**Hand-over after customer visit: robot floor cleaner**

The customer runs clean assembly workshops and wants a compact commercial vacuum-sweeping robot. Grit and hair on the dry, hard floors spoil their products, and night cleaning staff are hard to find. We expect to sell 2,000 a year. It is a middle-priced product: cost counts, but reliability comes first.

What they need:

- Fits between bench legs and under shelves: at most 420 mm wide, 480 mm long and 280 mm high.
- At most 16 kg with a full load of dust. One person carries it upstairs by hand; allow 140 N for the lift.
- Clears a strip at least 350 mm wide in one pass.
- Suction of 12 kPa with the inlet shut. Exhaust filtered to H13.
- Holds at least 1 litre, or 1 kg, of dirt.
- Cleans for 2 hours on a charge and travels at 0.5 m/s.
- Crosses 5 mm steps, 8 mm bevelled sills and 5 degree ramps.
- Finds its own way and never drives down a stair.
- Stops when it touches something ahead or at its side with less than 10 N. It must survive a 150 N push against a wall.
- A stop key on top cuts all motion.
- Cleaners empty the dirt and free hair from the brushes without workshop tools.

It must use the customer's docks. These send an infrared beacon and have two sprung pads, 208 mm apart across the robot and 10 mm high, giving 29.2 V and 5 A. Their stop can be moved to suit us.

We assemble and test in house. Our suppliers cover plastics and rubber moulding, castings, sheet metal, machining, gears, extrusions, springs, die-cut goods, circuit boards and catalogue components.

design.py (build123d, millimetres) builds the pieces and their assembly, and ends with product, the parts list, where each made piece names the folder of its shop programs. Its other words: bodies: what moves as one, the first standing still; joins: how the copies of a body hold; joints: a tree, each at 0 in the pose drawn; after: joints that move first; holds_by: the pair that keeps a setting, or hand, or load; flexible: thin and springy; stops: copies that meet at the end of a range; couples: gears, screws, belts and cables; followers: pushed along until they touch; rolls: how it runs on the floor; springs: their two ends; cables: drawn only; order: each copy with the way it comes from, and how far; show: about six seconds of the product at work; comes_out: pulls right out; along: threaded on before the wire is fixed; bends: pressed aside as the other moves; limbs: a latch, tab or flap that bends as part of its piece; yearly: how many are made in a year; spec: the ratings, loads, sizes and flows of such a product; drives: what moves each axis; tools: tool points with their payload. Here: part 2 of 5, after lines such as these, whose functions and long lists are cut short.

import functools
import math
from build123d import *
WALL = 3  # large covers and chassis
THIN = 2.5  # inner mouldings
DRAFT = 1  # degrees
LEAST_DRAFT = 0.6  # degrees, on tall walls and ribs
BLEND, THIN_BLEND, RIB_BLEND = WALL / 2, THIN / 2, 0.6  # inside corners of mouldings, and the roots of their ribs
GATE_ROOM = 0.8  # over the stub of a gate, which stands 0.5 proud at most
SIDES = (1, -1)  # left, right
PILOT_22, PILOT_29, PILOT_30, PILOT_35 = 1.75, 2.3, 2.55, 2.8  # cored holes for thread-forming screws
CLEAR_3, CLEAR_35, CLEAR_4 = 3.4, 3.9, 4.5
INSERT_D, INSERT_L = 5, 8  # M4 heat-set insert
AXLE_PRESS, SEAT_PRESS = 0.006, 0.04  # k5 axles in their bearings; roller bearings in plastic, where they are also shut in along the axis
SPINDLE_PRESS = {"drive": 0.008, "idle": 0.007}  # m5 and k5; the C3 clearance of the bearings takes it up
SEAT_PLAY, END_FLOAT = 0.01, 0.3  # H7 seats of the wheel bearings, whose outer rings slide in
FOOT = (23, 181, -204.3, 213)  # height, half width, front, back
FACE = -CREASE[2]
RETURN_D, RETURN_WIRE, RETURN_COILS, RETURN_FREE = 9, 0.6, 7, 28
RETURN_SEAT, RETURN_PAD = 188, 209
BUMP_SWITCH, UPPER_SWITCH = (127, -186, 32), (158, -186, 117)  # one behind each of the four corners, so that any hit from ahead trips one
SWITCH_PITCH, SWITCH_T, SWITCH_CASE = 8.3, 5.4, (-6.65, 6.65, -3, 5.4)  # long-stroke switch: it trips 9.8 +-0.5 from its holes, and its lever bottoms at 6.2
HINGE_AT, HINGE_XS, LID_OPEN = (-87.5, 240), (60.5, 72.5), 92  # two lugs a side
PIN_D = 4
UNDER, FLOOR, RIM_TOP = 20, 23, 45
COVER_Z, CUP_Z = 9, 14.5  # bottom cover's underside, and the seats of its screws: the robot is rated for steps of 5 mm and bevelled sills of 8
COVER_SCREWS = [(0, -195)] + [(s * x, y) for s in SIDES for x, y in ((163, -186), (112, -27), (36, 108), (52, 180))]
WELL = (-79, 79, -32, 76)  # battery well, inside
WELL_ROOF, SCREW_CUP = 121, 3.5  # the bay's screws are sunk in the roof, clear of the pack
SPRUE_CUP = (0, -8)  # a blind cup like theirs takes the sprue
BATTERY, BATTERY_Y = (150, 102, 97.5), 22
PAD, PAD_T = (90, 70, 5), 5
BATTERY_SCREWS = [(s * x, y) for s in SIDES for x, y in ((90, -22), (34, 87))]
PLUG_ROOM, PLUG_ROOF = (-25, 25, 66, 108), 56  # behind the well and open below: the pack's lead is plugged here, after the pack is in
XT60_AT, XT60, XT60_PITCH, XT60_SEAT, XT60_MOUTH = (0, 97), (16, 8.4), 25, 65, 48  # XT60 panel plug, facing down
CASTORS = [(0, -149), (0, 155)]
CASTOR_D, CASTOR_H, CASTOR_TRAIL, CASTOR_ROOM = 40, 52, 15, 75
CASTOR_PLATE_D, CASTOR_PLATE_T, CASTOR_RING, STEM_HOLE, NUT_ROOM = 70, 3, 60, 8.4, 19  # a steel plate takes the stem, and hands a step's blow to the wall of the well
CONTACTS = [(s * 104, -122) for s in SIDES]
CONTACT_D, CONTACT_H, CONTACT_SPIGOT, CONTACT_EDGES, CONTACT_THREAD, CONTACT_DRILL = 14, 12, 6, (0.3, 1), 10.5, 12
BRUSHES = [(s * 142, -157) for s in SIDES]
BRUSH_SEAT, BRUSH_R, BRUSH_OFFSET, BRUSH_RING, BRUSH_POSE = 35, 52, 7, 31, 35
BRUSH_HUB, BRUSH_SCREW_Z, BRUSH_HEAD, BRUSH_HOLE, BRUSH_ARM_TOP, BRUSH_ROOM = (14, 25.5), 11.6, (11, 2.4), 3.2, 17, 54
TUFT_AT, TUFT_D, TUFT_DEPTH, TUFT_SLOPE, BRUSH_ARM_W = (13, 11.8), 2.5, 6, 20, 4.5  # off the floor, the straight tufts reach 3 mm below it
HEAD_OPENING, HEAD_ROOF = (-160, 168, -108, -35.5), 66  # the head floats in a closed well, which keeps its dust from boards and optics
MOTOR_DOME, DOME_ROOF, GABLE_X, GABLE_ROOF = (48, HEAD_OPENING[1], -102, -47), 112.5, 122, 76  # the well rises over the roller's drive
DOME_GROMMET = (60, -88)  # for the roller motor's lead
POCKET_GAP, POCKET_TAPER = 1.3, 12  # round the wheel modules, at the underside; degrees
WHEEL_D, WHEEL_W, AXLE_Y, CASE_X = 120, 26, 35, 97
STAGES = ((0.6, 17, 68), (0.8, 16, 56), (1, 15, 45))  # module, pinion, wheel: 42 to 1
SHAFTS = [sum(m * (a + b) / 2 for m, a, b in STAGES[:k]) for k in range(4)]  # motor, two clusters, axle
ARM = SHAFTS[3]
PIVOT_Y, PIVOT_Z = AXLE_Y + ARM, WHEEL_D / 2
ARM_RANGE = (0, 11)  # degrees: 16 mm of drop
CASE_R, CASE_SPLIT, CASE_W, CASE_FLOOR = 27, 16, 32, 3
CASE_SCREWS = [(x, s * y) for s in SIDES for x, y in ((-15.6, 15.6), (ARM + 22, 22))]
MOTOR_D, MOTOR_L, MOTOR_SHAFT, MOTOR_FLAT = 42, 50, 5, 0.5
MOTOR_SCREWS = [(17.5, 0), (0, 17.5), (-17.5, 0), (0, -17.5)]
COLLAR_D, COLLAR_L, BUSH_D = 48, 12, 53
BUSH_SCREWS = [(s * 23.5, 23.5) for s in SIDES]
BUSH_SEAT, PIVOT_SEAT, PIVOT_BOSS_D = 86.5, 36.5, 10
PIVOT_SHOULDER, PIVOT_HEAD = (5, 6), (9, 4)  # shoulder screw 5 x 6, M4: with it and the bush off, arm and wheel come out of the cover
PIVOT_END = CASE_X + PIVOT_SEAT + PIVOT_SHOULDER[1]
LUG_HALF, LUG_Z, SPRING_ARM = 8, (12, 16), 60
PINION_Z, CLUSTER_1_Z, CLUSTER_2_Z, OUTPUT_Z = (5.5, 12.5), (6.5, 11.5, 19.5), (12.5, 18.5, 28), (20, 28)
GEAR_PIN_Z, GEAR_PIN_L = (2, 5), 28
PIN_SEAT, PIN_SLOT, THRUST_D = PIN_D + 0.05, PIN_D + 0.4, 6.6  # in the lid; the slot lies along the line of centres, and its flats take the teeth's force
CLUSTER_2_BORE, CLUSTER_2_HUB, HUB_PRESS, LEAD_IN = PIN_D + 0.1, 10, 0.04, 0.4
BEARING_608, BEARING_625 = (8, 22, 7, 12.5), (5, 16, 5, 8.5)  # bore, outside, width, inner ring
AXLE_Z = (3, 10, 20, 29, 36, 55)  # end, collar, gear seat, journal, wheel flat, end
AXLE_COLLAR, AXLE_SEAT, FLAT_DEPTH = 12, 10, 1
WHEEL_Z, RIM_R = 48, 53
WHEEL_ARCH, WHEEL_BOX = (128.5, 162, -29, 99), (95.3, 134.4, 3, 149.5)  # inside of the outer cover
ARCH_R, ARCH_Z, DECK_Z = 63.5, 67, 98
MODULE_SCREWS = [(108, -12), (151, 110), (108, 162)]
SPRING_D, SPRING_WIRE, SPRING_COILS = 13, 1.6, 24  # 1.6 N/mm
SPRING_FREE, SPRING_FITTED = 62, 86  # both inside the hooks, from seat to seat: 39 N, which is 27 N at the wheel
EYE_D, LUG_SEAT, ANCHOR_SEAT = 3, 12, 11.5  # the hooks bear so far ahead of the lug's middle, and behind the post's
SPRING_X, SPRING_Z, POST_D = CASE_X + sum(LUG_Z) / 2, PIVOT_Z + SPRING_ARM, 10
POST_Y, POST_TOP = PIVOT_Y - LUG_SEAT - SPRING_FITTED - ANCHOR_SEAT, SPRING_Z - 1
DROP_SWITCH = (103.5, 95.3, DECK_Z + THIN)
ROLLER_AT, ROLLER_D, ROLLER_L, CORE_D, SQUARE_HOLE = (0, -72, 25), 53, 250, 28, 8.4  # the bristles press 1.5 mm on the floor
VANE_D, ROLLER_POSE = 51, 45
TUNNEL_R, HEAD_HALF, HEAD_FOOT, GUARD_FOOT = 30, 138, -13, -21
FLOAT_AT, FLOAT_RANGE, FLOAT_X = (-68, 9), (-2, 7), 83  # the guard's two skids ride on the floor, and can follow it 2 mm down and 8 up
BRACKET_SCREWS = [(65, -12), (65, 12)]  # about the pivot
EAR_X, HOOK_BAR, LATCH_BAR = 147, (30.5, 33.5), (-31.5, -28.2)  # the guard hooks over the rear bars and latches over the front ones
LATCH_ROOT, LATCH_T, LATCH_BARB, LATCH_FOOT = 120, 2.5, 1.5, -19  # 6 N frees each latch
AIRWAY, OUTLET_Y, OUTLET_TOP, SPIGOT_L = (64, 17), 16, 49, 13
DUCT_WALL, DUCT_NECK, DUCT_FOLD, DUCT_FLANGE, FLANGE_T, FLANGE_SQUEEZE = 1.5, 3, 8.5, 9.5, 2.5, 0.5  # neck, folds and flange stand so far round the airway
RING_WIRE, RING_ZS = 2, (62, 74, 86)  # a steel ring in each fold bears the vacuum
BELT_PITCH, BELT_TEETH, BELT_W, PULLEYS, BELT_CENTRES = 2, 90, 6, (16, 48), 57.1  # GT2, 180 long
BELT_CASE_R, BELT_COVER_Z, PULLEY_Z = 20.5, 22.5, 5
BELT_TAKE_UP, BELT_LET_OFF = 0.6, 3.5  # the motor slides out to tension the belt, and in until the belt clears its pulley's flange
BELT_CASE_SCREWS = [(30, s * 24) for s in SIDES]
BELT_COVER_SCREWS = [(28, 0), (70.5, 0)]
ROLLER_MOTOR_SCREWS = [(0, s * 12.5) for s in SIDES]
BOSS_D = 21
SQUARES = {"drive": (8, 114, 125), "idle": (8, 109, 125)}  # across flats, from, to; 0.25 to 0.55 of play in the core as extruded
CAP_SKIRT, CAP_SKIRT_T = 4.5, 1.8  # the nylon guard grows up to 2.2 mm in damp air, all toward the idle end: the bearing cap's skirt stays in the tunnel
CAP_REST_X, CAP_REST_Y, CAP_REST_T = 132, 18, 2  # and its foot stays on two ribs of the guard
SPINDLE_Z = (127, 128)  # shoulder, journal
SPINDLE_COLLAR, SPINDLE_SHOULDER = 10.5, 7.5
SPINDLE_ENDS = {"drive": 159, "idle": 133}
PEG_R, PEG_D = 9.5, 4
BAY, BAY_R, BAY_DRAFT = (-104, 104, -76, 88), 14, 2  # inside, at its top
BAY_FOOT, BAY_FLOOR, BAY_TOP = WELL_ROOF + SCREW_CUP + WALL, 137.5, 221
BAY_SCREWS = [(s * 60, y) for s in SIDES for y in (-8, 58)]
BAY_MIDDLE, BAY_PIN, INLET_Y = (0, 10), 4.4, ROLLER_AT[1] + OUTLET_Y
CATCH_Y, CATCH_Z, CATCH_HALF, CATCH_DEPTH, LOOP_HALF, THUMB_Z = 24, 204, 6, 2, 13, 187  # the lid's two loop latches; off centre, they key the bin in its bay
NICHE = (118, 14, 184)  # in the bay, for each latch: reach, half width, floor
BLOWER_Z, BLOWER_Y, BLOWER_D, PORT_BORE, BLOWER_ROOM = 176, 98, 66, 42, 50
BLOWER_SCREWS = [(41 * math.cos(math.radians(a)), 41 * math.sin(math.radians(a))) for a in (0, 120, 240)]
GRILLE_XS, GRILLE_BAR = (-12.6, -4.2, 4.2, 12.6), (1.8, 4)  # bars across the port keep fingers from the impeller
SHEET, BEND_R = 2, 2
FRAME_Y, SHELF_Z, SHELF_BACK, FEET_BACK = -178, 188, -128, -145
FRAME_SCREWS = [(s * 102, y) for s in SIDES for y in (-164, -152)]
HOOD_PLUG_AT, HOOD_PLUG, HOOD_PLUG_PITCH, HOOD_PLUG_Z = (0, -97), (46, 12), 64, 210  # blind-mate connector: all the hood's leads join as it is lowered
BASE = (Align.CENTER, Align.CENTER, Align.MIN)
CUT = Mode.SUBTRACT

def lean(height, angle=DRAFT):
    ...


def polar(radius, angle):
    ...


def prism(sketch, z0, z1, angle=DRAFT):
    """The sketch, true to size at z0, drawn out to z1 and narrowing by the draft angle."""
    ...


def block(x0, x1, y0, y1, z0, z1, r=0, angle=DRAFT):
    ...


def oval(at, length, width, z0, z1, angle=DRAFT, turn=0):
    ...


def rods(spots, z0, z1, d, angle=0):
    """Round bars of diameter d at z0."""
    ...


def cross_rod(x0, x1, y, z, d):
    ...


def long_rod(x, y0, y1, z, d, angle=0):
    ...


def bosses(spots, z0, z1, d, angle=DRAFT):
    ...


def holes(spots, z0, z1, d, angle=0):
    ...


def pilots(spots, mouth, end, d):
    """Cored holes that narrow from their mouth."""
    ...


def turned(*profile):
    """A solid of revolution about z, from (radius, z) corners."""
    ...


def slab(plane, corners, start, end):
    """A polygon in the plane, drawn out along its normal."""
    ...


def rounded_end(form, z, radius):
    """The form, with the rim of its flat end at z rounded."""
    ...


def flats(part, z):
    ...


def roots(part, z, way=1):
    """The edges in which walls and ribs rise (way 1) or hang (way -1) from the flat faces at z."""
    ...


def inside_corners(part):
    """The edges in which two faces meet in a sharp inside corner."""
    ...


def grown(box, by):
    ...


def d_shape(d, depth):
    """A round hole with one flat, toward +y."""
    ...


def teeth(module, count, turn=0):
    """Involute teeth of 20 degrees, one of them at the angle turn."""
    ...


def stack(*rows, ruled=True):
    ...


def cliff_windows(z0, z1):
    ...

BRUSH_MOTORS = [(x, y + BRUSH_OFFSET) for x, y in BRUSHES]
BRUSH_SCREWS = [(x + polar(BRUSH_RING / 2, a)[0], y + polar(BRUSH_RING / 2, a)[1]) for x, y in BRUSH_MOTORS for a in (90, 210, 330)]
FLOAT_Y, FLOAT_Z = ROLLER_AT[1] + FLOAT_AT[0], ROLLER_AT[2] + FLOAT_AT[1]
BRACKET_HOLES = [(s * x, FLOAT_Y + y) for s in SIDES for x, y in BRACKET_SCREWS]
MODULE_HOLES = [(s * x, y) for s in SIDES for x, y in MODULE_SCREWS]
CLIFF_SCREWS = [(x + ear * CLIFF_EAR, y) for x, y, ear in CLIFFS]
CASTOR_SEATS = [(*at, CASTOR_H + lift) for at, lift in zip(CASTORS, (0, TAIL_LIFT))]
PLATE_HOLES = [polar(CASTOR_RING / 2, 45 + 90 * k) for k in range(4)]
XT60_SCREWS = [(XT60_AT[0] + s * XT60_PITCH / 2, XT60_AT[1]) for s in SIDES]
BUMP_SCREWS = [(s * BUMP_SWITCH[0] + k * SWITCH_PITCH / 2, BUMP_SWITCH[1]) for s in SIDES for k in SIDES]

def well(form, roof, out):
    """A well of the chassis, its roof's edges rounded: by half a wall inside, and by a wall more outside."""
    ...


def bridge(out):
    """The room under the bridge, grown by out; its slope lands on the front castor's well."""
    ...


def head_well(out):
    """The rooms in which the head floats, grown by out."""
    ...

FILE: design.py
def chassis_wells(out):
    """Battery well with its screw cups and plug room, bridge, head's well, castor wells and brush pedestals: their rooms, grown by out."""
    drums = [*[((x, y), z + CASTOR_PLATE_T, CASTOR_ROOM) for x, y, z in CASTOR_SEATS], *[(at, BRUSH_SEAT - WALL, 42) for at in BRUSH_MOTORS]]
    return [*[well(block(*grown(room, out), UNDER, roof + out, 4 + out), roof, out) for room, roof in ((WELL, WELL_ROOF), (PLUG_ROOM, PLUG_ROOF))],
            *rods([*BAY_SCREWS, SPRUE_CUP], WELL_ROOF - 1, WELL_ROOF + SCREW_CUP + out, 9.5 + 2 * out, DRAFT), bridge(out), *head_well(out),
            *[well(rods([at], UNDER, roof + out, d + 2 * out, DRAFT)[0], roof, out) for at, roof, d in drums]]


def pack_guides():
    """Ribs in the well that take up the pack's side play."""
    half, front, back, foot = BATTERY[0] / 2 + 0.4, BATTERY_Y - BATTERY[1] / 2 - 0.4, BATTERY_Y + BATTERY[1] / 2 + 0.4, UNDER + 30
    return [*[block(s * half, s * (WELL[1] + 1), BATTERY_Y + y - 1.5, BATTERY_Y + y + 1.5, WELL_ROOF, foot, angle=0.5) for s in SIDES for y in (-35, 35)],
            *[block(s * 58 - 1.5, s * 58 + 1.5, *ends, WELL_ROOF, foot, angle=0.5) for s in SIDES for ends in ((WELL[2] - 1, front), (back, WELL[3] + 1))]]


def module_pockets():
    """For the wheel modules, with their motors and pivot screws; they open downward, round the blend at each cover's flange."""
    out, boss = THIN + POCKET_GAP, PIVOT_BOSS_D / 2 + POCKET_GAP
    pockets = [(*grown(WHEEL_ARCH, out), 7), (*grown(WHEEL_BOX, out), 10), (CASE_X - MOTOR_L - 4 - POCKET_GAP / 2, CASE_X + 8, PIVOT_Y - 33 - POCKET_GAP / 2, WHEEL_BOX[3] + out, 5),
               (CASE_X, PIVOT_END + PIVOT_HEAD[1] + 2, PIVOT_Y - boss, PIVOT_Y + boss, 2)]
    return [block(s * x0, s * x1, y0, y1, UNDER, FLOOR + BLEND, r, POCKET_TAPER) for s in SIDES for x0, x1, y0, y1, r in pockets]


def make_chassis():
    z, half, front, back = FOOT
    with BuildPart() as rim:  # locates the shell from inside
        add(stack((FLOOR - 1, half - 3.4, front, back - 3.4, 10), (RIM_TOP, half - 4.2, front, back - 4.2, 10)))
        add(rounded_end(stack((FLOOR, half - 6.4, front - 5, back - 6.4, 5), (RIM_TOP, half - 6.2, front - 5, back - 6.2, 5)), FLOOR, BLEND), mode=CUT)
        add(block(-200, 200, -220, -184, FLOOR - 1, RIM_TOP + 1, angle=-DRAFT), mode=CUT)
    with BuildPart() as chassis:
        add(stack(*[(z, half - 1, -FACE, back - 1) for z in (UNDER, FLOOR)]))
        add(chassis_wells(WALL))
        fillet(inside_corners(chassis), BLEND)
        add(rim.part)
        for s in SIDES:  # ribs
            add([block(s * HEAD_HALF, s * (half - 5), y - THIN / 2, y + THIN / 2, FLOOR, RIM_TOP - 1, angle=LEAST_DRAFT) for y in (HEAD_OPENING[2] + 12, HEAD_OPENING[3] - 6.5)])
            add(block(s * 19, s * 21.5, PLUG_ROOM[3] + 1, CASTORS[1][1] - 30, FLOOR, RIM_TOP, angle=LEAST_DRAFT))
            add(block(s * (CASTOR_ROOM / 2), s * (FLOAT_X - 11), CASTORS[0][1] + 8, CASTORS[0][1] + 10.5, FLOOR, FLOOR + 12, angle=LEAST_DRAFT))
            add(block(s * 26, s * (FLOAT_X + 5), FRAME_Y + 4, FRAME_Y + 6.5, FLOOR, FLOOR + 12, angle=LEAST_DRAFT))
            add([block(s * x, s * (x + THIN), WALL + 0.3 - FACE, 12 - FACE, FLOOR, FLOOR + 8) for x in (20, 62, 148)])  # they back the front panel's foot
        bosses(COVER_SCREWS + BATTERY_SCREWS + BRACKET_HOLES, FLOOR, FLOOR + 9, 7)
        bosses(MODULE_HOLES, FLOOR, FLOOR + 9, 11)
        bosses(CLIFF_SCREWS, FLOOR, FLOOR + 8, 7)
        bosses(BUMP_SCREWS, FLOOR, BUMP_SWITCH[2], 5.5)
        bosses(XT60_SCREWS, PLUG_ROOF + WALL, XT60_SEAT, 7)
        for x, y, z in CASTOR_SEATS:
            bosses([(x + a, y + b) for a, b in PLATE_HOLES], z + CASTOR_PLATE_T + WALL, z + 15.5, 9)
        fillet(inside_corners(chassis).filter_by(lambda e: e.length < 100 and abs(e.center().X) < half - 6), RIB_BLEND)  # all but the shell's seat outside the rim
        add(chassis_wells(0), mode=CUT)
        add(pack_guides())
        add(airway(INLET_Y, DUCT_NECK + DUCT_WALL + 0.2, WELL_ROOF, WELL_ROOF + WALL, 0), mode=CUT)
        add(Pos(*XT60_AT) * block(-XT60[0] / 2 - 0.2, XT60[0] / 2 + 0.2, -XT60[1] / 2 - 0.2, XT60[1] / 2 + 0.2, PLUG_ROOF, PLUG_ROOF + WALL, angle=0), mode=CUT)
        pilots(XT60_SCREWS, XT60_SEAT, PLUG_ROOF + 1.5, PILOT_29)
        holes([DOME_GROMMET], DOME_ROOF, DOME_ROOF + WALL, 7)
        holes([DOME_GROMMET], DOME_ROOF + 2, DOME_ROOF + WALL, 13, -DRAFT)  # leaves the grommet its 2 mm panel
        add(module_pockets(), mode=CUT)
        add(cliff_windows(UNDER, FLOOR), mode=CUT)
        pilots(COVER_SCREWS + BATTERY_SCREWS + BRACKET_HOLES, UNDER, FLOOR + 7, PILOT_29)
        pilots(CLIFF_SCREWS, FLOOR + 8, UNDER + 1.5, PILOT_29)
        holes(BUMP_SCREWS, BUMP_SWITCH[2] - 9, BUMP_SWITCH[2], PILOT_22)
        holes(MODULE_HOLES, UNDER, UNDER + INSERT_L + 1.5, INSERT_D)
        holes(FRAME_SCREWS, UNDER, FLOOR, CLEAR_4)
        holes(CONTACTS, UNDER, FLOOR, CONTACT_SPIGOT + 0.2)
        holes(BAY_SCREWS, WELL_ROOF, BAY_FOOT, CLEAR_4)
        holes([BAY_MIDDLE], WELL_ROOF, WELL_ROOF + WALL, BAY_PIN + 0.2)
        for x, y, z in CASTOR_SEATS:
            holes([(x, y)], z, z + CASTOR_PLATE_T + WALL, NUT_ROOM)
            pilots([(x + a, y + b) for a, b in PLATE_HOLES], z + CASTOR_PLATE_T, z + 13.5, PILOT_35)
        holes(BRUSHES, UNDER, BRUSH_SEAT, 12.3)
        holes(BRUSH_SCREWS, UNDER, BRUSH_SEAT, CLEAR_3)
    return chassis.part


def castor_plate_outline():
    with BuildSketch() as outline:
        Circle(CASTOR_PLATE_D / 2)
        Circle(STEM_HOLE / 2, mode=CUT)
        with Locations(*PLATE_HOLES):
            Circle(CLEAR_35 / 2, mode=CUT)
    return outline.sketch


def make_castor_plate():
    with BuildPart() as plate:
        extrude(castor_plate_outline(), CASTOR_PLATE_T)
    return plate.part


def battery_plate_outline():
    with BuildSketch() as outline:
        with Locations((0, BATTERY_Y)):
            Rectangle(WELL[1] - WELL[0] + 8, WELL[3] - WELL[2] + 2)
        for x, y in BATTERY_SCREWS:
            with Locations((x - math.copysign(4, x), y) if abs(x) > WELL[1] else (x, y - 5)):
                Rectangle(20, 14) if abs(x) > WELL[1] else Rectangle(14, 24)
        fillet(outline.vertices(), 1.5)
        with Locations(*BATTERY_SCREWS):
            Circle(CLEAR_3 / 2, mode=CUT)
    return outline.sketch


def make_battery_plate():
    with BuildPart() as plate:
        extrude(battery_plate_outline(), SHEET)
    return plate.part


def make_battery_pad():
    with BuildPart() as pad:
        with BuildSketch():
            RectangleRounded(*PAD)
        extrude(amount=PAD_T)
    return pad.part


def make_contact():
    """Charging contact: its spigot passes through the chassis, so that the lug is clamped on brass."""
    r, spigot, (seat, face) = CONTACT_D / 2, CONTACT_SPIGOT / 2, CONTACT_EDGES
    with BuildPart() as contact:
        add(turned((0, -CONTACT_H), (r - face, -CONTACT_H), (r, face - CONTACT_H), (r, -seat), (r - seat, 0), (spigot, 0), (spigot, WALL - seat), (spigot - seat, WALL), (0, WALL)))
        holes([(0, 0)], WALL, WALL - CONTACT_THREAD, 4)
        add(turned((0, WALL), (1.65, WALL), (1.65, WALL - CONTACT_DRILL), (0, WALL - CONTACT_DRILL - 1)), mode=CUT)
    return contact.part


TUFTS = [Rot(0, 0, turn) * Pos(TUFT_AT[0], 0, TUFT_AT[1]) for turn in (0, 120, 240)]
TUFT_WAY = Rot(0, 90 + TUFT_SLOPE, 0)


def make_side_brush():
    """A hub with three arms, each drilled for a tuft."""
    reach = TUFT_AT[0] + lean(BRUSH_ARM_TOP - TUFT_AT[1], TUFT_SLOPE)
    with BuildPart() as brush:
        add([Rot(0, 0, turn) * block(0, reach + 0.1, -BRUSH_ARM_W / 2, BRUSH_ARM_W / 2, BRUSH_ARM_TOP, COVER_Z, angle=LEAST_DRAFT) for turn in (0, 120, 240)])
        add([tuft * TUFT_WAY * block(-8, 8, -4, 4, 0, 6, angle=0) for tuft in TUFTS], mode=CUT)
        for z in (COVER_Z, BRUSH_HUB[1]):
            bosses([(0, 0)], BRUSH_ARM_TOP, z, 11.5)
        add(prism(d_shape(6.3, 0.5), BRUSH_HUB[1], BRUSH_HUB[0], LEAST_DRAFT), mode=CUT)  # screwed on the gear motor's 6 mm D shaft
        holes([(0, 0)], BRUSH_HUB[1], BRUSH_HUB[1] - 2.5, 6.6, 3)
        holes([(0, 0)], BRUSH_SCREW_Z, 0, BRUSH_HEAD[0] + 1, -DRAFT)  # leaves a coin room to reach the screw's slot
        holes([(0, 0)], 0, BRUSH_HUB[0], BRUSH_HOLE)
        add(tuft_holes(), mode=CUT)
    return brush.part


def tuft_holes():
    r = TUFT_D / 2
    return [tuft * TUFT_WAY * turned((0, 0), (r, 0), (r, -TUFT_DEPTH), (0, -TUFT_DEPTH - 0.6 * r)) for tuft in TUFTS]


# ================================================================ wheel module
def case_form(z, inset):
    """One half of the gear case, from the split to z."""
    r = CASE_R - inset
    with BuildSketch() as outline:
        Circle(r)
        Rectangle(ARM + r, 2 * r, align=(Align.MIN, Align.CENTER))
        fillet(outline.vertices().group_by(Axis.X)[-1], 5 - inset)
    return prism(outline.sketch, CASE_SPLIT, z)


def case_room(z):
    return rounded_end(case_form(z, THIN), z, THIN_BLEND)


def make_gear_case(side):
    """The inner half of the swing arm: motor seat, trunnion, spring lug."""
    axle, up = [(ARM, 0)], -side
    bore, outside, width, _ = BEARING_608
    with BuildPart() as case:
        add(case_form(0, 0))
        with BuildSketch() as lug:
            with Locations((0, up * (CASE_R + SPRING_ARM - 1) / 2)):
                RectangleRounded(2 * LUG_HALF, SPRING_ARM - CASE_R + 15, 3)
            with Locations((LUG_SEAT - EYE_D / 2 - 2, up * SPRING_ARM)):
                SlotOverall(EYE_D + 10, EYE_D + 4)
        add(prism(lug.sketch, LUG_Z[1], LUG_Z[0]))
        add(case_room(CASE_FLOOR), mode=CUT)
        bosses([(0, 0)], 0, -COLLAR_L, COLLAR_D, LEAST_DRAFT)
        fillet(roots(case, 0, -1), RIB_BLEND)
        holes([(0, 0)], 0, -COLLAR_L, MOTOR_D + 0.3, -LEAST_DRAFT)
        bosses([(SHAFTS[2], 0)], CASE_FLOOR, CLUSTER_2_Z[0] - 0.2, 9)
        bosses(axle, CASE_FLOOR, CASE_FLOOR + width, outside + 6)
        fillet(roots(case, CASE_FLOOR).filter_by(lambda e: e.is_closed), THIN_BLEND)
        bosses([(SHAFTS[1], 0)], CASE_FLOOR, CLUSTER_1_Z[0] - 0.2, 9)
        bosses(CASE_SCREWS, CASE_FLOOR, CASE_SPLIT, 7.4)
        holes(axle, CASE_FLOOR, CASE_SPLIT, outside + SEAT_PLAY)
        holes(axle, CASE_FLOOR - 1, CASE_FLOOR, 16)
        for x, z in zip(SHAFTS[1:], GEAR_PIN_Z):
            holes([(x, 0)], z, CASE_SPLIT, PIN_D - 0.04)
        pilots(CASE_SCREWS, CASE_SPLIT, CASE_FLOOR, PILOT_29)
        holes([(0, 0)], 0, CASE_FLOOR, 22.1)  # the motor's pilot
        holes(MOTOR_SCREWS, 0, CASE_FLOOR, CLEAR_3)
        holes([(LUG_SEAT - EYE_D / 2, up * SPRING_ARM)], *LUG_Z, EYE_D)  # eye for the spring's hook
    return case.part


def make_left_gear_case():
    return make_gear_case(1)


def make_right_gear_case():
    return make_gear_case(-1)


def make_gear_lid():
    axle, roof, seat, nose = [(ARM, 0)], CASE_W - CASE_FLOOR, AXLE_Z[4] + END_FLOAT, CLUSTER_1_Z[2] + 0.2
    first_end, second_end = [z + GEAR_PIN_L + 0.3 for z in GEAR_PIN_Z]
    with BuildPart() as lid:
        add(case_form(CASE_W, 0))
        add(case_room(roof), mode=CUT)
        bosses(CASE_SCREWS, roof, CASE_SPLIT, 7.4)
        bosses([(SHAFTS[1], 0)], roof, nose + GATE_ROOM, 9)
        bosses([(SHAFTS[1], 0)], roof, nose, THRUST_D)  # the stub of the first cluster's gate runs round this nose
        bosses([(SHAFTS[2], 0)], roof, CLUSTER_2_Z[2] + 0.2, 9)
        bosses([(SHAFTS[2], 0)], CASE_W, CASE_W + 3, 9)
        bosses([(0, 0)], roof, PIVOT_SEAT - INSERT_L - 4, 12)  # pivot boss
        bosses([(0, 0)], CASE_W, PIVOT_SEAT, 12)
        holes([(0, 0)], PIVOT_SEAT, PIVOT_SEAT - INSERT_L - 1.5, INSERT_D)
        bosses(axle, CASE_W, AXLE_Z[4] + THIN, BEARING_608[1] + 6)
        holes(axle, AXLE_Z[3], seat, BEARING_608[1] + SEAT_PLAY)
        holes(axle, AXLE_Z[4], AXLE_Z[4] + THIN, 16)
        holes([(SHAFTS[2], 0)], CASE_SPLIT, second_end, PIN_SEAT)  # the second pin locates the lid, and the first one clocks it
        add(oval((SHAFTS[1], 0), PIN_SLOT, PIN_SEAT, first_end, CASE_SPLIT, -LEAST_DRAFT), mode=CUT)
        pilots(CASE_SCREWS, CASE_SPLIT, CASE_W, CLEAR_3)
    return lid.part


def pinion_bore():
    """Bonded on the motor's 5 mm D shaft."""
    return d_shape(MOTOR_SHAFT + 0.04, MOTOR_FLAT)


def make_pinion():
    with BuildPart() as pinion:
        extrude(teeth(*STAGES[0][:2]), PINION_Z[1] - PINION_Z[0], dir=(0, 0, 1))
        add(prism(pinion_bore(), 0, PINION_Z[1], 0), mode=CUT)
    return pinion.part


def cluster_outlines(stage):
    """The wheel of one stage, with a gap toward its pinion, and the pinion of the next."""
    module, _, count = STAGES[stage]
    return teeth(module, count, 180 / count), teeth(*STAGES[stage + 1][:2])


def make_first_cluster():
    (low, middle, high), (wheel, pinion) = CLUSTER_1_Z, cluster_outlines(0)
    with BuildPart() as cluster:
        add(prism(wheel, low, middle, 0))
        add(prism(pinion, middle, high, 0))
        add(turned((4.6, low), (4.8, low + 2.3), (16.8, low + 2.3), (17, low)), mode=CUT)
        holes([(0, 0)], low, high, PIN_D + 0.15)
    return cluster.part


def make_second_wheel():
    with BuildPart() as wheel:
        add(prism(cluster_outlines(1)[0], *CLUSTER_2_Z[:2], 0))
        holes([(0, 0)], *CLUSTER_2_Z[:2], CLUSTER_2_HUB)
    return wheel.part


def make_second_pinion():
    low, middle, high = CLUSTER_2_Z
    r = (CLUSTER_2_HUB + HUB_PRESS) / 2
    with BuildPart() as pinion:
        add(prism(cluster_outlines(1)[1], middle, high, 0))
        add(turned((0, low), (r - LEAD_IN, low), (r, low + LEAD_IN), (r, middle), (0, middle)))
        holes([(0, 0)], low, high, CLUSTER_2_BORE)
    return pinion.part


def output_outlines():
    return teeth(STAGES[2][0], STAGES[2][2]), d_shape(AXLE_SEAT - 0.02, FLAT_DEPTH)


def make_output_gear():
    wheel, bore = output_outlines()
    with BuildPart() as gear:
        add(prism(wheel, *OUTPUT_Z, 0))
        add(prism(bore, *OUTPUT_Z, 0), mode=CUT)
    return gear.part


def axle_profile():
    a, b, c, d, _, f = AXLE_Z
    r, collar, seat = (BEARING_608[0] + AXLE_PRESS) / 2, AXLE_COLLAR / 2, AXLE_SEAT / 2
    return [(r - 0.5, a), (r, a + 0.5), (r, b), (collar, b), (collar, c), (seat, c), (seat, d - 0.4), (seat - 0.4, d), (r, d), (r, f - 0.5), (r - 0.5, f)]


AXLE_FLATS = [(AXLE_SEAT / 2 - FLAT_DEPTH, AXLE_Z[2], AXLE_Z[3]), (BEARING_608[0] / 2 - FLAT_DEPTH, AXLE_Z[4], AXLE_Z[5])]  # from the axis, from, to
AXLE_THREAD, AXLE_DRILL = 10, 13


def make_axle():
    end = AXLE_Z[5]
    with BuildPart() as axle:
        add(turned((0, AXLE_Z[0]), *axle_profile(), (0, end)))
        add([block(-6, 6, y, y + FLAT_DEPTH + 0.5, z0, z1, angle=0) for y, z0, z1 in AXLE_FLATS], mode=CUT)
        holes([(0, 0)], end, end - AXLE_THREAD, 4)
        add(turned((0, end), (1.65, end), (1.65, end - AXLE_DRILL), (0, end - AXLE_DRILL - 1)), mode=CUT)
    return axle.part


def make_hub():
    z0, z1, mid, sleeve, end = WHEEL_Z - WHEEL_W / 2, WHEEL_Z + WHEEL_W / 2, WHEEL_Z, AXLE_Z[4], AXLE_Z[5] + 0.5
    with BuildPart() as hub:
        add(turned((0, sleeve), (6, sleeve), (6.7, mid - 1.5), (15, mid - 1.5), (15.2, z0 - 1), (17.1, z0 - 1), (17.4, mid - 1.5),  # sleeve and labyrinth
                   (RIM_R - 3.3, mid - 1.5), (RIM_R - 3, z0), (RIM_R - 0.3, z0), (RIM_R, mid), (RIM_R - 0.3, z1), (RIM_R - 3, z1), (RIM_R - 3.3, mid + 1.5),
                   (7.2, mid + 1.5), (7, end), (0, end)))
        add([Rot(0, 0, 60 * k) * block(5.5, RIM_R - 2, -1, 1, mid, end - 0.5) for k in range(6)])
        fillet(roots(hub, mid - 1.5, -1), BLEND)
        fillet(roots(hub, mid + 1.5), THIN_BLEND)
        add(prism(d_shape(BEARING_608[0] + 0.06, FLAT_DEPTH), sleeve, end, 0), mode=CUT)
    return hub.part


def make_tyre():
    z0, z1, r = WHEEL_Z - WHEEL_W / 2, WHEEL_Z + WHEEL_W / 2, WHEEL_D / 2
    with BuildPart() as tyre:
        add(turned((RIM_R - 0.3, z0), (r - 2, z0), (r - 0.4, z0 + 2), (r, WHEEL_Z), (r - 0.4, z1 - 2), (r - 2, z1), (RIM_R - 0.3, z1), (RIM_R, WHEEL_Z)))
        for z, turn in ((z0, 0), (z1, 9)):  # staggered tread
            notch = block(r - 2.5, r + 2, -2, 2, z, z + math.copysign(10, WHEEL_Z - z))
            add([Rot(0, 0, turn + 18 * k) * notch for k in range(20)], mode=CUT)
    return tyre.part


@functools.cache
def wheel_cover_form(out):
    """The outer cover's room, grown by out."""
    low, (reach, rise) = UNDER - WALL, polar(ARCH_R + out, LEAST_DRAFT)
    foot = reach + lean(ARCH_Z + rise - low, LEAST_DRAFT)
    with BuildPart() as arch:
        with BuildSketch(Plane.YZ.shift_origin((0, AXLE_Y, ARCH_Z))):
            with BuildLine():
                Polyline((reach, rise), (foot, low - ARCH_Z), (-foot, low - ARCH_Z), (-reach, rise))
                ThreePointArc((reach, rise), (0, ARCH_R + out), (-reach, rise))
            make_face()
        extrude(amount=200)
        add(block(WHEEL_ARCH[0] - out, WHEEL_ARCH[1] + out, -200, 200, low, 200, angle=LEAST_DRAFT), mode=Mode.INTERSECT)
        fillet(arch.faces().filter_by(lambda f: abs(f.normal_at().X) > 0.9).edges().filter_by(lambda e: e.center().Z > low + 1), 3 + out)
    with BuildPart() as form:
        add(arch.part)
        add(rounded_end(block(*grown(WHEEL_BOX, out), low, DECK_Z + out, 6 + out, LEAST_DRAFT), DECK_Z + out, THIN_BLEND + out))
    return form.part


def pivot_keyhole():
    """Takes the pivot bush; open below for the trunnion."""
    with BuildPart() as keyhole:
        add(cross_rod(BUSH_SEAT - 10, WHEEL_BOX[0] + 3, PIVOT_Y, PIVOT_Z, BUSH_D + 0.1))
        add(block(BUSH_SEAT - 10, WHEEL_BOX[0] + 3, PIVOT_Y - COLLAR_D / 2 - 0.3, PIVOT_Y + COLLAR_D / 2 + 0.3, PIVOT_Z, UNDER - WALL - 1, angle=-LEAST_DRAFT))
    return keyhole.part


def bush_pilots():
    return [cross_rod(BUSH_SEAT - 10, WHEEL_BOX[0] + 3, PIVOT_Y + y, PIVOT_Z + z, PILOT_29) for y, z in BUSH_SCREWS]


def pivot_hole():
    return cross_rod(WHEEL_BOX[1] - 3, PIVOT_END, PIVOT_Y, PIVOT_Z, PIVOT_SHOULDER[0] + 0.15)


def lug_reach(angle):
    """How far from the pivot the lug's edge stands at the deck's top, swung by angle."""
    return LUG_HALF / math.cos(math.radians(angle)) + lean(DECK_Z + THIN - PIVOT_Z, abs(angle))


DROP_SCREWS = [(DROP_SWITCH[0] + k * SWITCH_PITCH / 2, DROP_SWITCH[1]) for k in SIDES]

def make_left_wheel_cover():
    deck, post = DECK_Z + THIN, [(SPRING_X, POST_Y)]
    with BuildPart() as scrap:  # round the flange
        add(block(70, 190, -50, 190, 0, UNDER + 1, angle=0))
        with BuildSketch():
            flange = Polygon((88, 0), (99, -19), (122, -19), (122, -33), (169, -33), (169, 85), (156, 119), (135, 153), (112, 169), (100, 169), (88, 155), align=None)
            fillet(flange.vertices(), 2)
        extrude(amount=FLOOR, dir=(0, 0, 1), mode=CUT)
    with BuildPart() as cover:
        add([wheel_cover_form(THIN), block(80, 180, -40, 180, UNDER - WALL, UNDER, angle=0)])
        fillet(inside_corners(cover), THIN_BLEND)
        add(scrap.part, mode=CUT)
        add([cross_rod(BUSH_SEAT, WHEEL_BOX[0], PIVOT_Y + y, PIVOT_Z + z, 6.6) for y, z in BUSH_SCREWS])
        add(cross_rod(WHEEL_BOX[1], PIVOT_END - 0.4, PIVOT_Y, PIVOT_Z, PIVOT_BOSS_D))
        add(wheel_cover_form(0), mode=CUT)
        bosses(post, POST_TOP, deck - 1, POST_D - 0.2, -LEAST_DRAFT)
        add(block(WHEEL_BOX[0] - 1, WHEEL_ARCH[0], AXLE_Y - 1.5, AXLE_Y + 1.5, DECK_Z, PIVOT_Z + CASE_R))  # upper stop: the robot stands on this rib
        fillet(inside_corners(cover).filter_by(lambda e: abs(e.center().Y - AXLE_Y) < 2), RIB_BLEND)
        add(slab(Plane.YZ, [(POST_Y + 3, deck), (POST_Y + 24, deck), (POST_Y + 3, deck + 8)], SPRING_X - 1, SPRING_X + 1))
        bosses(DROP_SCREWS, DECK_Z, DECK_Z - 3.5, 5.5)
        pilots(post, POST_TOP, DECK_Z, PILOT_30)
        holes(DROP_SCREWS, DECK_Z - 4, deck, PILOT_22)
        add(block(SPRING_X - 3, SPRING_X + 3, PIVOT_Y - lug_reach(ARM_RANGE[1]), PIVOT_Y + LUG_HALF + 1, DECK_Z, deck, angle=0), mode=CUT)  # its front end stops the drop
        add([pivot_keyhole(), pivot_hole(), *bush_pilots()], mode=CUT)
        holes(MODULE_SCREWS, UNDER - WALL, UNDER, CLEAR_4)
    return cover.part


def make_right_wheel_cover():
    with BuildPart() as cover:
        add(mirror(make_left_wheel_cover(), Plane.YZ, mode=Mode.PRIVATE))
    return cover.part


def make_pivot_bush():
    """Its origin lies on the cover's bosses, z outward and y up."""
    with BuildPart() as bush:
        with BuildSketch() as flange:
            Circle(BUSH_D / 2 + 2)
            for x, y in BUSH_SCREWS:
                with Locations(Location((0.9 * x, 0.9 * y), math.degrees(math.atan2(y, x)))):
                    SlotOverall(15, 8)
        extrude(amount=-2)
        bosses([(0, 0)], 0, CASE_X - BUSH_SEAT - 0.2, BUSH_D, LEAST_DRAFT)
        holes([(0, 0)], -2, CASE_X - BUSH_SEAT, COLLAR_D + 0.05, -LEAST_DRAFT)
        chamfer(bush.faces().sort_by(Axis.Z)[-1].inner_wires()[0].edges(), LEAD_IN)  # clears the blend at the trunnion's root
        holes(BUSH_SCREWS, -2, 0, 3.2)
    return bush.part


def anchor_outline():
    eye = ANCHOR_SEAT - EYE_D / 2
    with BuildSketch() as outline:
        with Locations((0, eye / 2)):
            RectangleRounded(8, eye + 8, 3)
        Circle(1.6, mode=CUT)
        with Locations((0, eye)):
            Circle(EYE_D / 2, mode=CUT)
    return outline.sketch


def make_spring_anchor():
    """Screwed on the cover's post; the wheel spring hooks into its eye."""
    with BuildPart() as anchor:
        extrude(anchor_outline(), SHEET)
    return anchor.part


def coil(d, wire, length):
    with BuildPart() as spring:
        Cylinder(d / 2, length, align=BASE)
        Cylinder(d / 2 - wire, length, align=BASE, mode=CUT)
    return spring.part


def make_wheel_spring():
    return coil(SPRING_D, SPRING_WIRE, SPRING_FITTED)


def make_bumper_spring():
    return coil(RETURN_D, RETURN_WIRE, RETURN_PAD - RETURN_SEAT)


# ================================================================ cleaning head
@functools.cache
def tunnel(inset):
    """The housing's outer form, or its room, which runs out through the idle end, where the bearing cap closes it."""
    r, foot = TUNNEL_R - inset, HEAD_FOOT - bool(inset)
    with BuildPart() as form:
        with BuildSketch(Plane.YZ):
            with BuildLine():
                Polyline(polar(r, 2), (r + 0.5, foot), (-r - 0.5, foot), polar(r, 178))
                ThreePointArc(polar(r, 2), (0, r), polar(r, 178))
            make_face()
        extrude(amount=HEAD_HALF + 3, both=True)
        add(block(-HEAD_HALF - bool(inset), HEAD_HALF - inset, -40, 40, foot, 40, angle=LEAST_DRAFT), mode=Mode.INTERSECT)
    return form.part


ARM_HEEL, ARM_NOSE = [FLOAT_AT[1] + (UNDER - ROLLER_AT[2] - FLOAT_AT[1] - polar(reach, angle)[1]) / math.cos(math.radians(angle)) for reach, angle in zip((18, -18), FLOAT_RANGE)]
ARM_SOLE = [(-TUNNEL_R - 0.7, HEAD_FOOT), (-TUNNEL_R - 4, ARM_HEEL + 1), (FLOAT_AT[0] + 18, ARM_HEEL), (FLOAT_AT[0] - 18, ARM_NOSE)]


def arm_slice(side, corners):
    """A side view, drawn out between the drafted flanks of one of the head's arms."""
    with BuildPart() as form:
        add(slab(Plane.YZ, corners, side * (FLOAT_X - 8), side * FLOAT_X))
        add(block(side * (FLOAT_X - 7.1), side * (FLOAT_X - 2.5), -100, 0, HEAD_FOOT, 25, angle=LEAST_DRAFT), mode=Mode.INTERSECT)
    return form.part


def head_arm(side):
    """Its heel and its nose land on the bracket at the ends of the float."""
    y, z = FLOAT_AT
    return arm_slice(side, [(2 - TUNNEL_R, HEAD_FOOT), *ARM_SOLE, (y - 16, z - 3), (y - 4, z + 7), (8 - TUNNEL_R, 18)])


def airway(y, out, z0, z1, angle):
    """The oval suction passage, grown by out."""
    return oval((0, y), AIRWAY[0] + 2 * out, AIRWAY[1] + 2 * out, z0, z1, angle)


def head_side_holes(side):
    found = [cross_rod(side * (FLOAT_X - 9), side * (HEAD_HALF + 20), *FLOAT_AT, PIN_D - 0.04)]
    if side > 0:
        found += [cross_rod(HEAD_HALF - 6, HEAD_HALF + 20, 0, 0, BOSS_D + 0.2), *[cross_rod(HEAD_HALF - 11.5, HEAD_HALF + 20, y, z, PILOT_29) for z, y in BELT_CASE_SCREWS]]
        found.append(Plane.YZ.location * rods([(0, 0)], HEAD_HALF, HEAD_HALF - 2, BOSS_D + 2 * RIB_BLEND + 0.2, 45)[0])  # lead-in, which clears the blend at the root of the belt case's boss
    return found


def make_head_housing():
    with BuildPart() as outlet:
        add(airway(OUTLET_Y, 4, OUTLET_TOP, 5, -LEAST_DRAFT))
        chamfer(outlet.faces().sort_by(Axis.Z)[-1].edges(), 1.5)  # leads into the bellows
    with BuildPart() as room:
        add(tunnel(THIN))
        fillet(room.faces().sort_by(Axis.X)[-1].edges().filter_by(lambda e: e.center().Z > HEAD_FOOT), THIN_BLEND)
    with BuildPart() as head:
        add(tunnel(0))
        add(block(HEAD_HALF - 3.6, HEAD_HALF, -TUNNEL_R - 0.5, TUNNEL_R + 0.5, HEAD_FOOT, 35, angle=LEAST_DRAFT))  # gable for the belt case
        add(slab(Plane.YZ, [(-TUNNEL_R - 0.5, HEAD_FOOT), (TUNNEL_R + 0.5, HEAD_FOOT), (TUNNEL_R - 0.1, 35), (0.1 - TUNNEL_R, 35)], HEAD_HALF - 1.5, HEAD_HALF))
        add(outlet.part)
        fillet(inside_corners(head).filter_by(lambda e: abs(e.center().X) < FLOAT_X), THIN_BLEND)
        add([head_arm(s) for s in SIDES])
        add([cross_rod(s * (FLOAT_X - 4), s * (FLOAT_X - 0.3), *FLOAT_AT, 8) for s in SIDES])
        add([block(HEAD_HALF - 13, HEAD_HALF - 2, y - 3.2, y + 3.2, 5, z + 3.2, 1) for z, y in BELT_CASE_SCREWS])
        for end, bar in ((HEAD_HALF + 0.1, (TUNNEL_R - 1.5, HOOK_BAR[1])), (EAR_X, HOOK_BAR), (EAR_X, LATCH_BAR)):  # bars for the guard
            add([block(s * (HEAD_HALF - 9), s * end, *bar, HEAD_FOOT, HEAD_FOOT + THIN, angle=0) for s in SIDES])
        add(room.part, mode=CUT)
        add([airway(OUTLET_Y, 4 - THIN, OUTLET_TOP - THIN, 0, -LEAST_DRAFT), airway(OUTLET_Y, 0, OUTLET_TOP - THIN, OUTLET_TOP, 0)], mode=CUT)
        add(head_side_holes(1) + head_side_holes(-1), mode=CUT)
    return head.part


GUARD_SIDE = [(TUNNEL_R - 6, GUARD_FOOT), (TUNNEL_R + 0.5, HEAD_FOOT - 1.5), (TUNNEL_R + 0.5, HEAD_FOOT)]


def guard_form(inset):
    side, half = [(y - inset, z) for y, z in GUARD_SIDE], HEAD_HALF - inset * 0.8
    with BuildPart() as form:
        add(slab(Plane.YZ, side + [(-y, z) for y, z in side[::-1]], -HEAD_HALF - 1, HEAD_HALF + 1))
        add(block(-half, half, -40, 40, HEAD_FOOT, GUARD_FOOT), mode=Mode.INTERSECT)
    return form.part


GUARD_CATCH, LATCH_FACE = HEAD_FOOT + THIN + 0.1, LATCH_BAR[0] - 0.3


def make_roller_guard():
    """It hooks in behind, swings up, and two finger latches snap over in front."""
    under, end, hook, back = HEAD_FOOT - THIN, HEAD_HALF + 0.2, HOOK_BAR[0] - 0.2, LATCH_FACE - LATCH_T
    barb = LATCH_BAR[0] + LATCH_BARB
    tongue = [(hook - THIN, under), (hook, under), (hook, GUARD_CATCH), (hook + 2.7, GUARD_CATCH), (hook + 2.7, GUARD_CATCH + 2.2), (hook - THIN + 0.2, GUARD_CATCH + 2.2)]
    latch = [(back, HEAD_FOOT - 1), (LATCH_FACE, HEAD_FOOT - 1), (LATCH_FACE, GUARD_CATCH), (barb, GUARD_CATCH), (barb, GUARD_CATCH + 0.5), (LATCH_FACE, GUARD_CATCH + 3.6), (back + 0.6, GUARD_CATCH + 3.6)]
    skid = [(-GUARD_SIDE[0][0], GUARD_FOOT), (-12, -ROLLER_AT[2]), (12, -ROLLER_AT[2]), GUARD_SIDE[0]]
    with BuildPart() as guard:
        add(guard_form(0))
        add(block(-10, 10, back, 3 - TUNNEL_R, HEAD_FOOT, under))  # finger tab
        for s in SIDES:
            add(block(s * (HEAD_HALF - 2), s * (EAR_X - 1), hook - 7, hook, HEAD_FOOT, under, angle=0))
            add(slab(Plane.YZ, tongue, s * end, s * (EAR_X - 1)))
            add(block(s * (LATCH_ROOT - 4), s * LATCH_ROOT, back, 4 - TUNNEL_R, HEAD_FOOT, LATCH_FOOT))
            add(block(s * (LATCH_ROOT - 2), s * (EAR_X + 3), back, LATCH_FACE, HEAD_FOOT, LATCH_FOOT))  # the latch's arm ends in its finger tab
            add(slab(Plane.YZ, latch, s * (EAR_X - 8), s * (EAR_X - 1)))
            for y0, y1, top in [(LATCH_BAR[1] + 0.2, LATCH_BAR[1] + 2.7, GUARD_CATCH)] + [(-10, 10, HEAD_FOOT + 6)] * (s < 0):  # they locate the guard, and the bearing cap
                add([block(s * (HEAD_HALF - 2), s * (end + THIN), y0, y1, HEAD_FOOT, under, angle=0), block(s * end, s * (end + THIN), y0, y1, HEAD_FOOT, top)])
        add(guard_form(3), mode=CUT)
        add([slab(Plane.YZ, skid, s * (HEAD_HALF - 4), s * (HEAD_HALF - 0.2)) for s in SIDES])
        add([block(1 - HEAD_HALF, -CAP_REST_X, s * CAP_REST_Y - CAP_REST_T / 2, s * CAP_REST_Y + CAP_REST_T / 2, GUARD_FOOT, HEAD_FOOT) for s in SIDES])
    return guard.part


LIP = (ROLLER_L + 10, 12.5, 1.5)  # its edge skims 0.5 mm above the floor


def make_floor_lip():
    with BuildPart() as lip:
        with BuildSketch():
            RectangleRounded(*LIP[:2], 1)
        extrude(amount=LIP[2])
    return lip.part


BRACKET_HALF, BRACKET_TOE, FLOAT_EYE = 20, 58, PIN_D + 0.3
BRACKET_EAR = [(BRACKET_HALF, FLOAT_Z - 4), (7, FLOAT_Z + 7)]


def make_pivot_bracket():
    """Bent from sheet; its origin lies under the pivot, at the robot's middle."""
    z0, x1 = UNDER - SHEET, FLOAT_X + SHEET
    with BuildPart() as bracket:
        with BuildSketch(Plane.XZ) as section:
            Polygon((BRACKET_TOE, z0), (x1, z0), (x1, FLOAT_Z + 10), (FLOAT_X, FLOAT_Z + 10), (FLOAT_X, UNDER), (BRACKET_TOE, UNDER), align=None)
            fillet(section.vertices().filter_by(lambda v: (v.X, v.Y) == (x1, z0)), BEND_R + SHEET)
            fillet(section.vertices().filter_by(lambda v: (v.X, v.Y) == (FLOAT_X, UNDER)), BEND_R)
        extrude(amount=BRACKET_HALF, both=True)
        add(slab(Plane.YZ, [(s * y, z) for s in SIDES for y, z in [(BRACKET_HALF, z0), *BRACKET_EAR][::s]], 0, 100), mode=Mode.INTERSECT)
        holes(BRACKET_SCREWS, z0, UNDER, CLEAR_3)
        add(cross_rod(FLOAT_X, x1, 0, FLOAT_Z, FLOAT_EYE), mode=CUT)
    return bracket.part


def belt_outline(inset, z0, z1, angle):
    return oval((BELT_CENTRES / 2, 0), BELT_CENTRES + 2 * (BELT_CASE_R - inset), 2 * (BELT_CASE_R - inset), z0, z1, angle)


def make_belt_case():
    """Its origin lies on the housing's end, x toward the motor and z outward."""
    inner = SPINDLE_Z[1] - HEAD_HALF
    _, outside, width, _ = BEARING_625
    with BuildPart() as case:
        add(belt_outline(0, 0, WALL, 0))
        add([oval((x, 0), 2 * abs(y) + 9, 9, 0, WALL, 0, 90) for x, y in BELT_CASE_SCREWS[:1]])
        bosses(BELT_COVER_SCREWS, WALL, BELT_COVER_Z, 7)
        bosses([(0, 0)], 0, inner, BOSS_D)
        fillet(roots(case, WALL) + roots(case, 0, -1), RIB_BLEND)
        holes([(0, 0)], inner, inner + width, outside - SEAT_PRESS)
        holes([(0, 0)], WALL - width, WALL, outside - SEAT_PRESS)
        holes([(0, 0)], inner, WALL, 12)
        for (x, y), d in (((0, 0), 13.2), *[(screw, CLEAR_3) for screw in ROLLER_MOTOR_SCREWS]):  # the motor slides to tension the belt
            add(oval((BELT_CENTRES + x + (BELT_TAKE_UP - BELT_LET_OFF) / 2, y), d + BELT_TAKE_UP + BELT_LET_OFF, d, 0, WALL, 0), mode=CUT)
        holes(BELT_CASE_SCREWS, 0, WALL, 3.2)
        pilots(BELT_COVER_SCREWS, BELT_COVER_Z, WALL - 1, PILOT_29)
    return case.part


def make_belt_cover():
    with BuildPart() as cover:
        add(rounded_end(belt_outline(0, WALL, BELT_COVER_Z + 2, DRAFT), BELT_COVER_Z + 2, 3))
        add(rounded_end(belt_outline(2, WALL, BELT_COVER_Z, DRAFT), BELT_COVER_Z, 1), mode=CUT)
        holes(BELT_COVER_SCREWS, BELT_COVER_Z, BELT_COVER_Z + 2, 3.2)
    return cover.part


STRIP_SLOT = [(9.5, -2.6), (CORE_D / 2 + 1, -1.2), (CORE_D / 2 + 1, 1.2), (9.5, 2.6)]  # dovetail for the foot of a vane or a brush strip
PEGS = [polar(PEG_R, 45 + 90 * k) for k in range(4)]


def core_section():
    with BuildSketch() as section:
        Circle(CORE_D / 2)
        Rectangle(SQUARE_HOLE, SQUARE_HOLE, mode=CUT)
        with PolarLocations(0, 4):
            Polygon(*STRIP_SLOT, align=None, mode=CUT)
        with Locations(*PEGS):
            Circle(PEG_D / 2, mode=CUT)
    return section.sketch


def make_roller_core():
    with BuildPart() as core:
        extrude(core_section(), ROLLER_L / 2, both=True)
    return core.part


def strip_section(root, tip, d):
    side = [(9.55, 2.5), (CORE_D / 2 + 0.2, 1.33), (CORE_D / 2 + 0.6, root), (d / 2, tip)]
    return [(x, -y) for x, y in side] + side[::-1]


VANE = strip_section(1.1, 0.6, VANE_D)


def make_vane():
    return slab(Plane.XY, VANE, 0.2 - ROLLER_L / 2, ROLLER_L / 2 - 0.2)


def make_roller_end():
    """Traps the strips, and shrouds the bearing against hair."""
    z = ROLLER_L / 2
    with BuildPart() as end:
        add(turned((6.6, z), (16, z), (16, z + 1.5), (14.6, z + 1.5), (14.4, z + 7), (13, z + 7), (12.8, z + 1.5), (6.6, z + 1.5)))
        bosses(PEGS, z, z - 3, PEG_D - 0.2, 0)
    return end.part


def spindle_profile(kind):
    a, (c, d) = SQUARES[kind][1], SPINDLE_Z
    r, collar, shoulder, end = (BEARING_625[0] + SPINDLE_PRESS[kind]) / 2, SPINDLE_COLLAR / 2, SPINDLE_SHOULDER / 2, SPINDLE_ENDS[kind]
    slip, step = BEARING_625[0] / 2 - 0.01, HEAD_HALF + WALL + 0.5
    tip = [(r, step), (slip, step + 0.5), (slip, end - 0.4), (slip - 0.4, end)] if kind == "drive" else [(r, end - 0.4), (r - 0.4, end)]  # the pulley slides on
    return [(collar - 1.5, a), (collar, a + 1.5), (collar, c), (shoulder, c), (shoulder, d), (r, d), *tip]


def make_spindle(kind):
    square, a, b = SQUARES[kind]
    with BuildPart() as spindle:
        add(turned((0, a), *spindle_profile(kind), (0, SPINDLE_ENDS[kind])))
        add([Rot(0, 0, 90 * k) * block(square / 2, square, -5, 5, a, b, angle=0) for k in range(4)], mode=CUT)
    return spindle.part


def make_drive_spindle():
    return make_spindle("drive")


def make_idle_spindle():
    return make_spindle("idle")


def cap_outline(reach, foot):
    with BuildSketch() as outline:
        Circle(reach)
        Rectangle(reach, 2 * reach, align=(Align.MAX, Align.CENTER))
        with Locations((foot, 0)):
            Rectangle(reach, 3 * reach, align=(Align.MAX, Align.CENTER), mode=CUT)
    return outline.sketch


def make_bearing_cap():
    """Its plate closes the tunnel's end, and stands on the guard; its skirt guides it in the tunnel."""
    z, seat, wall = SPINDLE_Z[1], SPINDLE_Z[1] + BEARING_625[2], HEAD_HALF - THIN
    r, reach = (BEARING_625[1] - SEAT_PRESS) / 2, TUNNEL_R - THIN - 0.2
    with BuildPart() as cap:
        add(prism(cap_outline(reach, HEAD_FOOT), wall, wall - CAP_SKIRT, LEAST_DRAFT))
        chamfer(flats(cap, wall - CAP_SKIRT).edges(), LEAD_IN)
        add(prism(cap_outline(reach - CAP_SKIRT_T, HEAD_FOOT - 1), wall, wall - CAP_SKIRT, -DRAFT), mode=CUT)
        add(prism(cap_outline(reach, HEAD_FOOT), wall, HEAD_HALF, 0))
        fillet(inside_corners(cap), RIB_BLEND)
        add(turned((r, z), (10.9, z), (11.1, wall), (6.2, wall), (6.3, seat), (r, seat)))
    return cap.part


DUCT_SEAT = WELL_ROOF + WALL - ROLLER_AT[2]
DUCT_TOP = DUCT_SEAT + FLANGE_T
DUCT_ROWS = [(OUTLET_TOP - 8, 3.5), (OUTLET_TOP, 3.5), (OUTLET_TOP + 6, DUCT_FOLD), *[row for z in RING_ZS for row in ((z, DUCT_FOLD), (z + 6, DUCT_NECK))], (DUCT_TOP, DUCT_NECK)]  # height, bulge


def duct_form(out):
    with BuildPart() as form:
        for z, bulge in DUCT_ROWS:
            with BuildSketch(Plane.XY.offset(z)), Locations((0, OUTLET_Y)):
                SlotOverall(AIRWAY[0] + 2 * (out + bulge), AIRWAY[1] + 2 * (out + bulge))
        loft(ruled=True)
    return form.part


def make_duct():
    """A bellows: its cuff is tied on the head's outlet, and its flange lies on the bridge, where the bay's collar clamps it."""
    with BuildPart() as duct:
        add(duct_form(DUCT_WALL))
        add(airway(OUTLET_Y, DUCT_FLANGE, DUCT_SEAT, DUCT_TOP, 0))
        add(duct_form(0), mode=CUT)
    return duct.part


RING_R, RING_FLAT, RING_GAP = AIRWAY[1] / 2 + DUCT_FOLD - RING_WIRE / 2 - 0.2, AIRWAY[0] - AIRWAY[1], 2  # the gap in degrees


def make_duct_ring():
    """An oval of wire, whose ends meet at one tip."""
    half = RING_FLAT / 2
    with BuildPart() as ring:
        with BuildLine() as path:
            JernArc((half + RING_R, 0), (0, 1), RING_R, 90)
            Line((half, RING_R), (-half, RING_R))
            JernArc((-half, RING_R), (-1, 0), RING_R, 180)
            Line((-half, -RING_R), (half, -RING_R))
            JernArc((half, -RING_R), (1, 0), RING_R, 90 - RING_GAP)
        with BuildSketch(Plane((half + RING_R, 0, 0), z_dir=(0, 1, 0))):
            Circle(RING_WIRE / 2)
        sweep(path=path.line)
    return ring.part


# ================================================================ bin and its bay
def tub(box, out, z0, z1):
    """A tub with the bay's draft, that has the size of box, grown by out, level with the bay's top."""
    more = out + math.copysign(lean(z1 - BAY_TOP, BAY_DRAFT), z1 - BAY_TOP)
    return block(*grown(box, more), z1, z0, BAY_R + more, BAY_DRAFT)


def round_tub(box, out, z0, z1, blend):
    return rounded_end(tub(box, out, z0, z1), z0, blend)


BAY_BACK = BAY[3] - lean(BAY_TOP - BLOWER_Z, BAY_DRAFT)  # inner face of the rear wall, at the port


def bay_port_holes():
    wide, deep = GRILLE_BAR
    with BuildPart() as port:
        add(long_rod(0, BAY_BACK - 4, BLOWER_Y + 10, BLOWER_Z, PORT_BORE, -DRAFT))
        add([slab(Plane.XY, [(x + s * half, y) for s in SIDES for half, y in ((wide / 2 + 0.1, BAY_BACK - 4), (wide / 2 - 0.1, BAY_BACK + deep))[::s]], BAY_FLOOR, BAY_TOP) for x in GRILLE_XS], mode=CUT)
    return [port.part, *[long_rod(x, BLOWER_Y + 2, BLOWER_Y - 9, BLOWER_Z + z, PILOT_30, LEAST_DRAFT) for x, z in BLOWER_SCREWS]]


def niches(out):
    """The rooms for the bin's latches, grown by out."""
    reach, half, floor = NICHE
    forms = [block(s * (BAY[1] - 12), s * (reach + out), CATCH_Y - half - out, CATCH_Y + half + out, BAY_TOP - bool(out), floor - out, 3 + out, BAY_DRAFT) for s in SIDES]
    return [rounded_end(form, floor - out, BLEND + out) for form in forms]


HOOD_PLUG_SCREWS = [(HOOD_PLUG_AT[0] + s * HOOD_PLUG_PITCH / 2, HOOD_PLUG_AT[1]) for s in SIDES]


def hinge_holes():
    return [cross_rod(s * (HINGE_XS[0] - 4), s * 200, *HINGE_AT, PIN_D - 0.04) for s in SIDES]
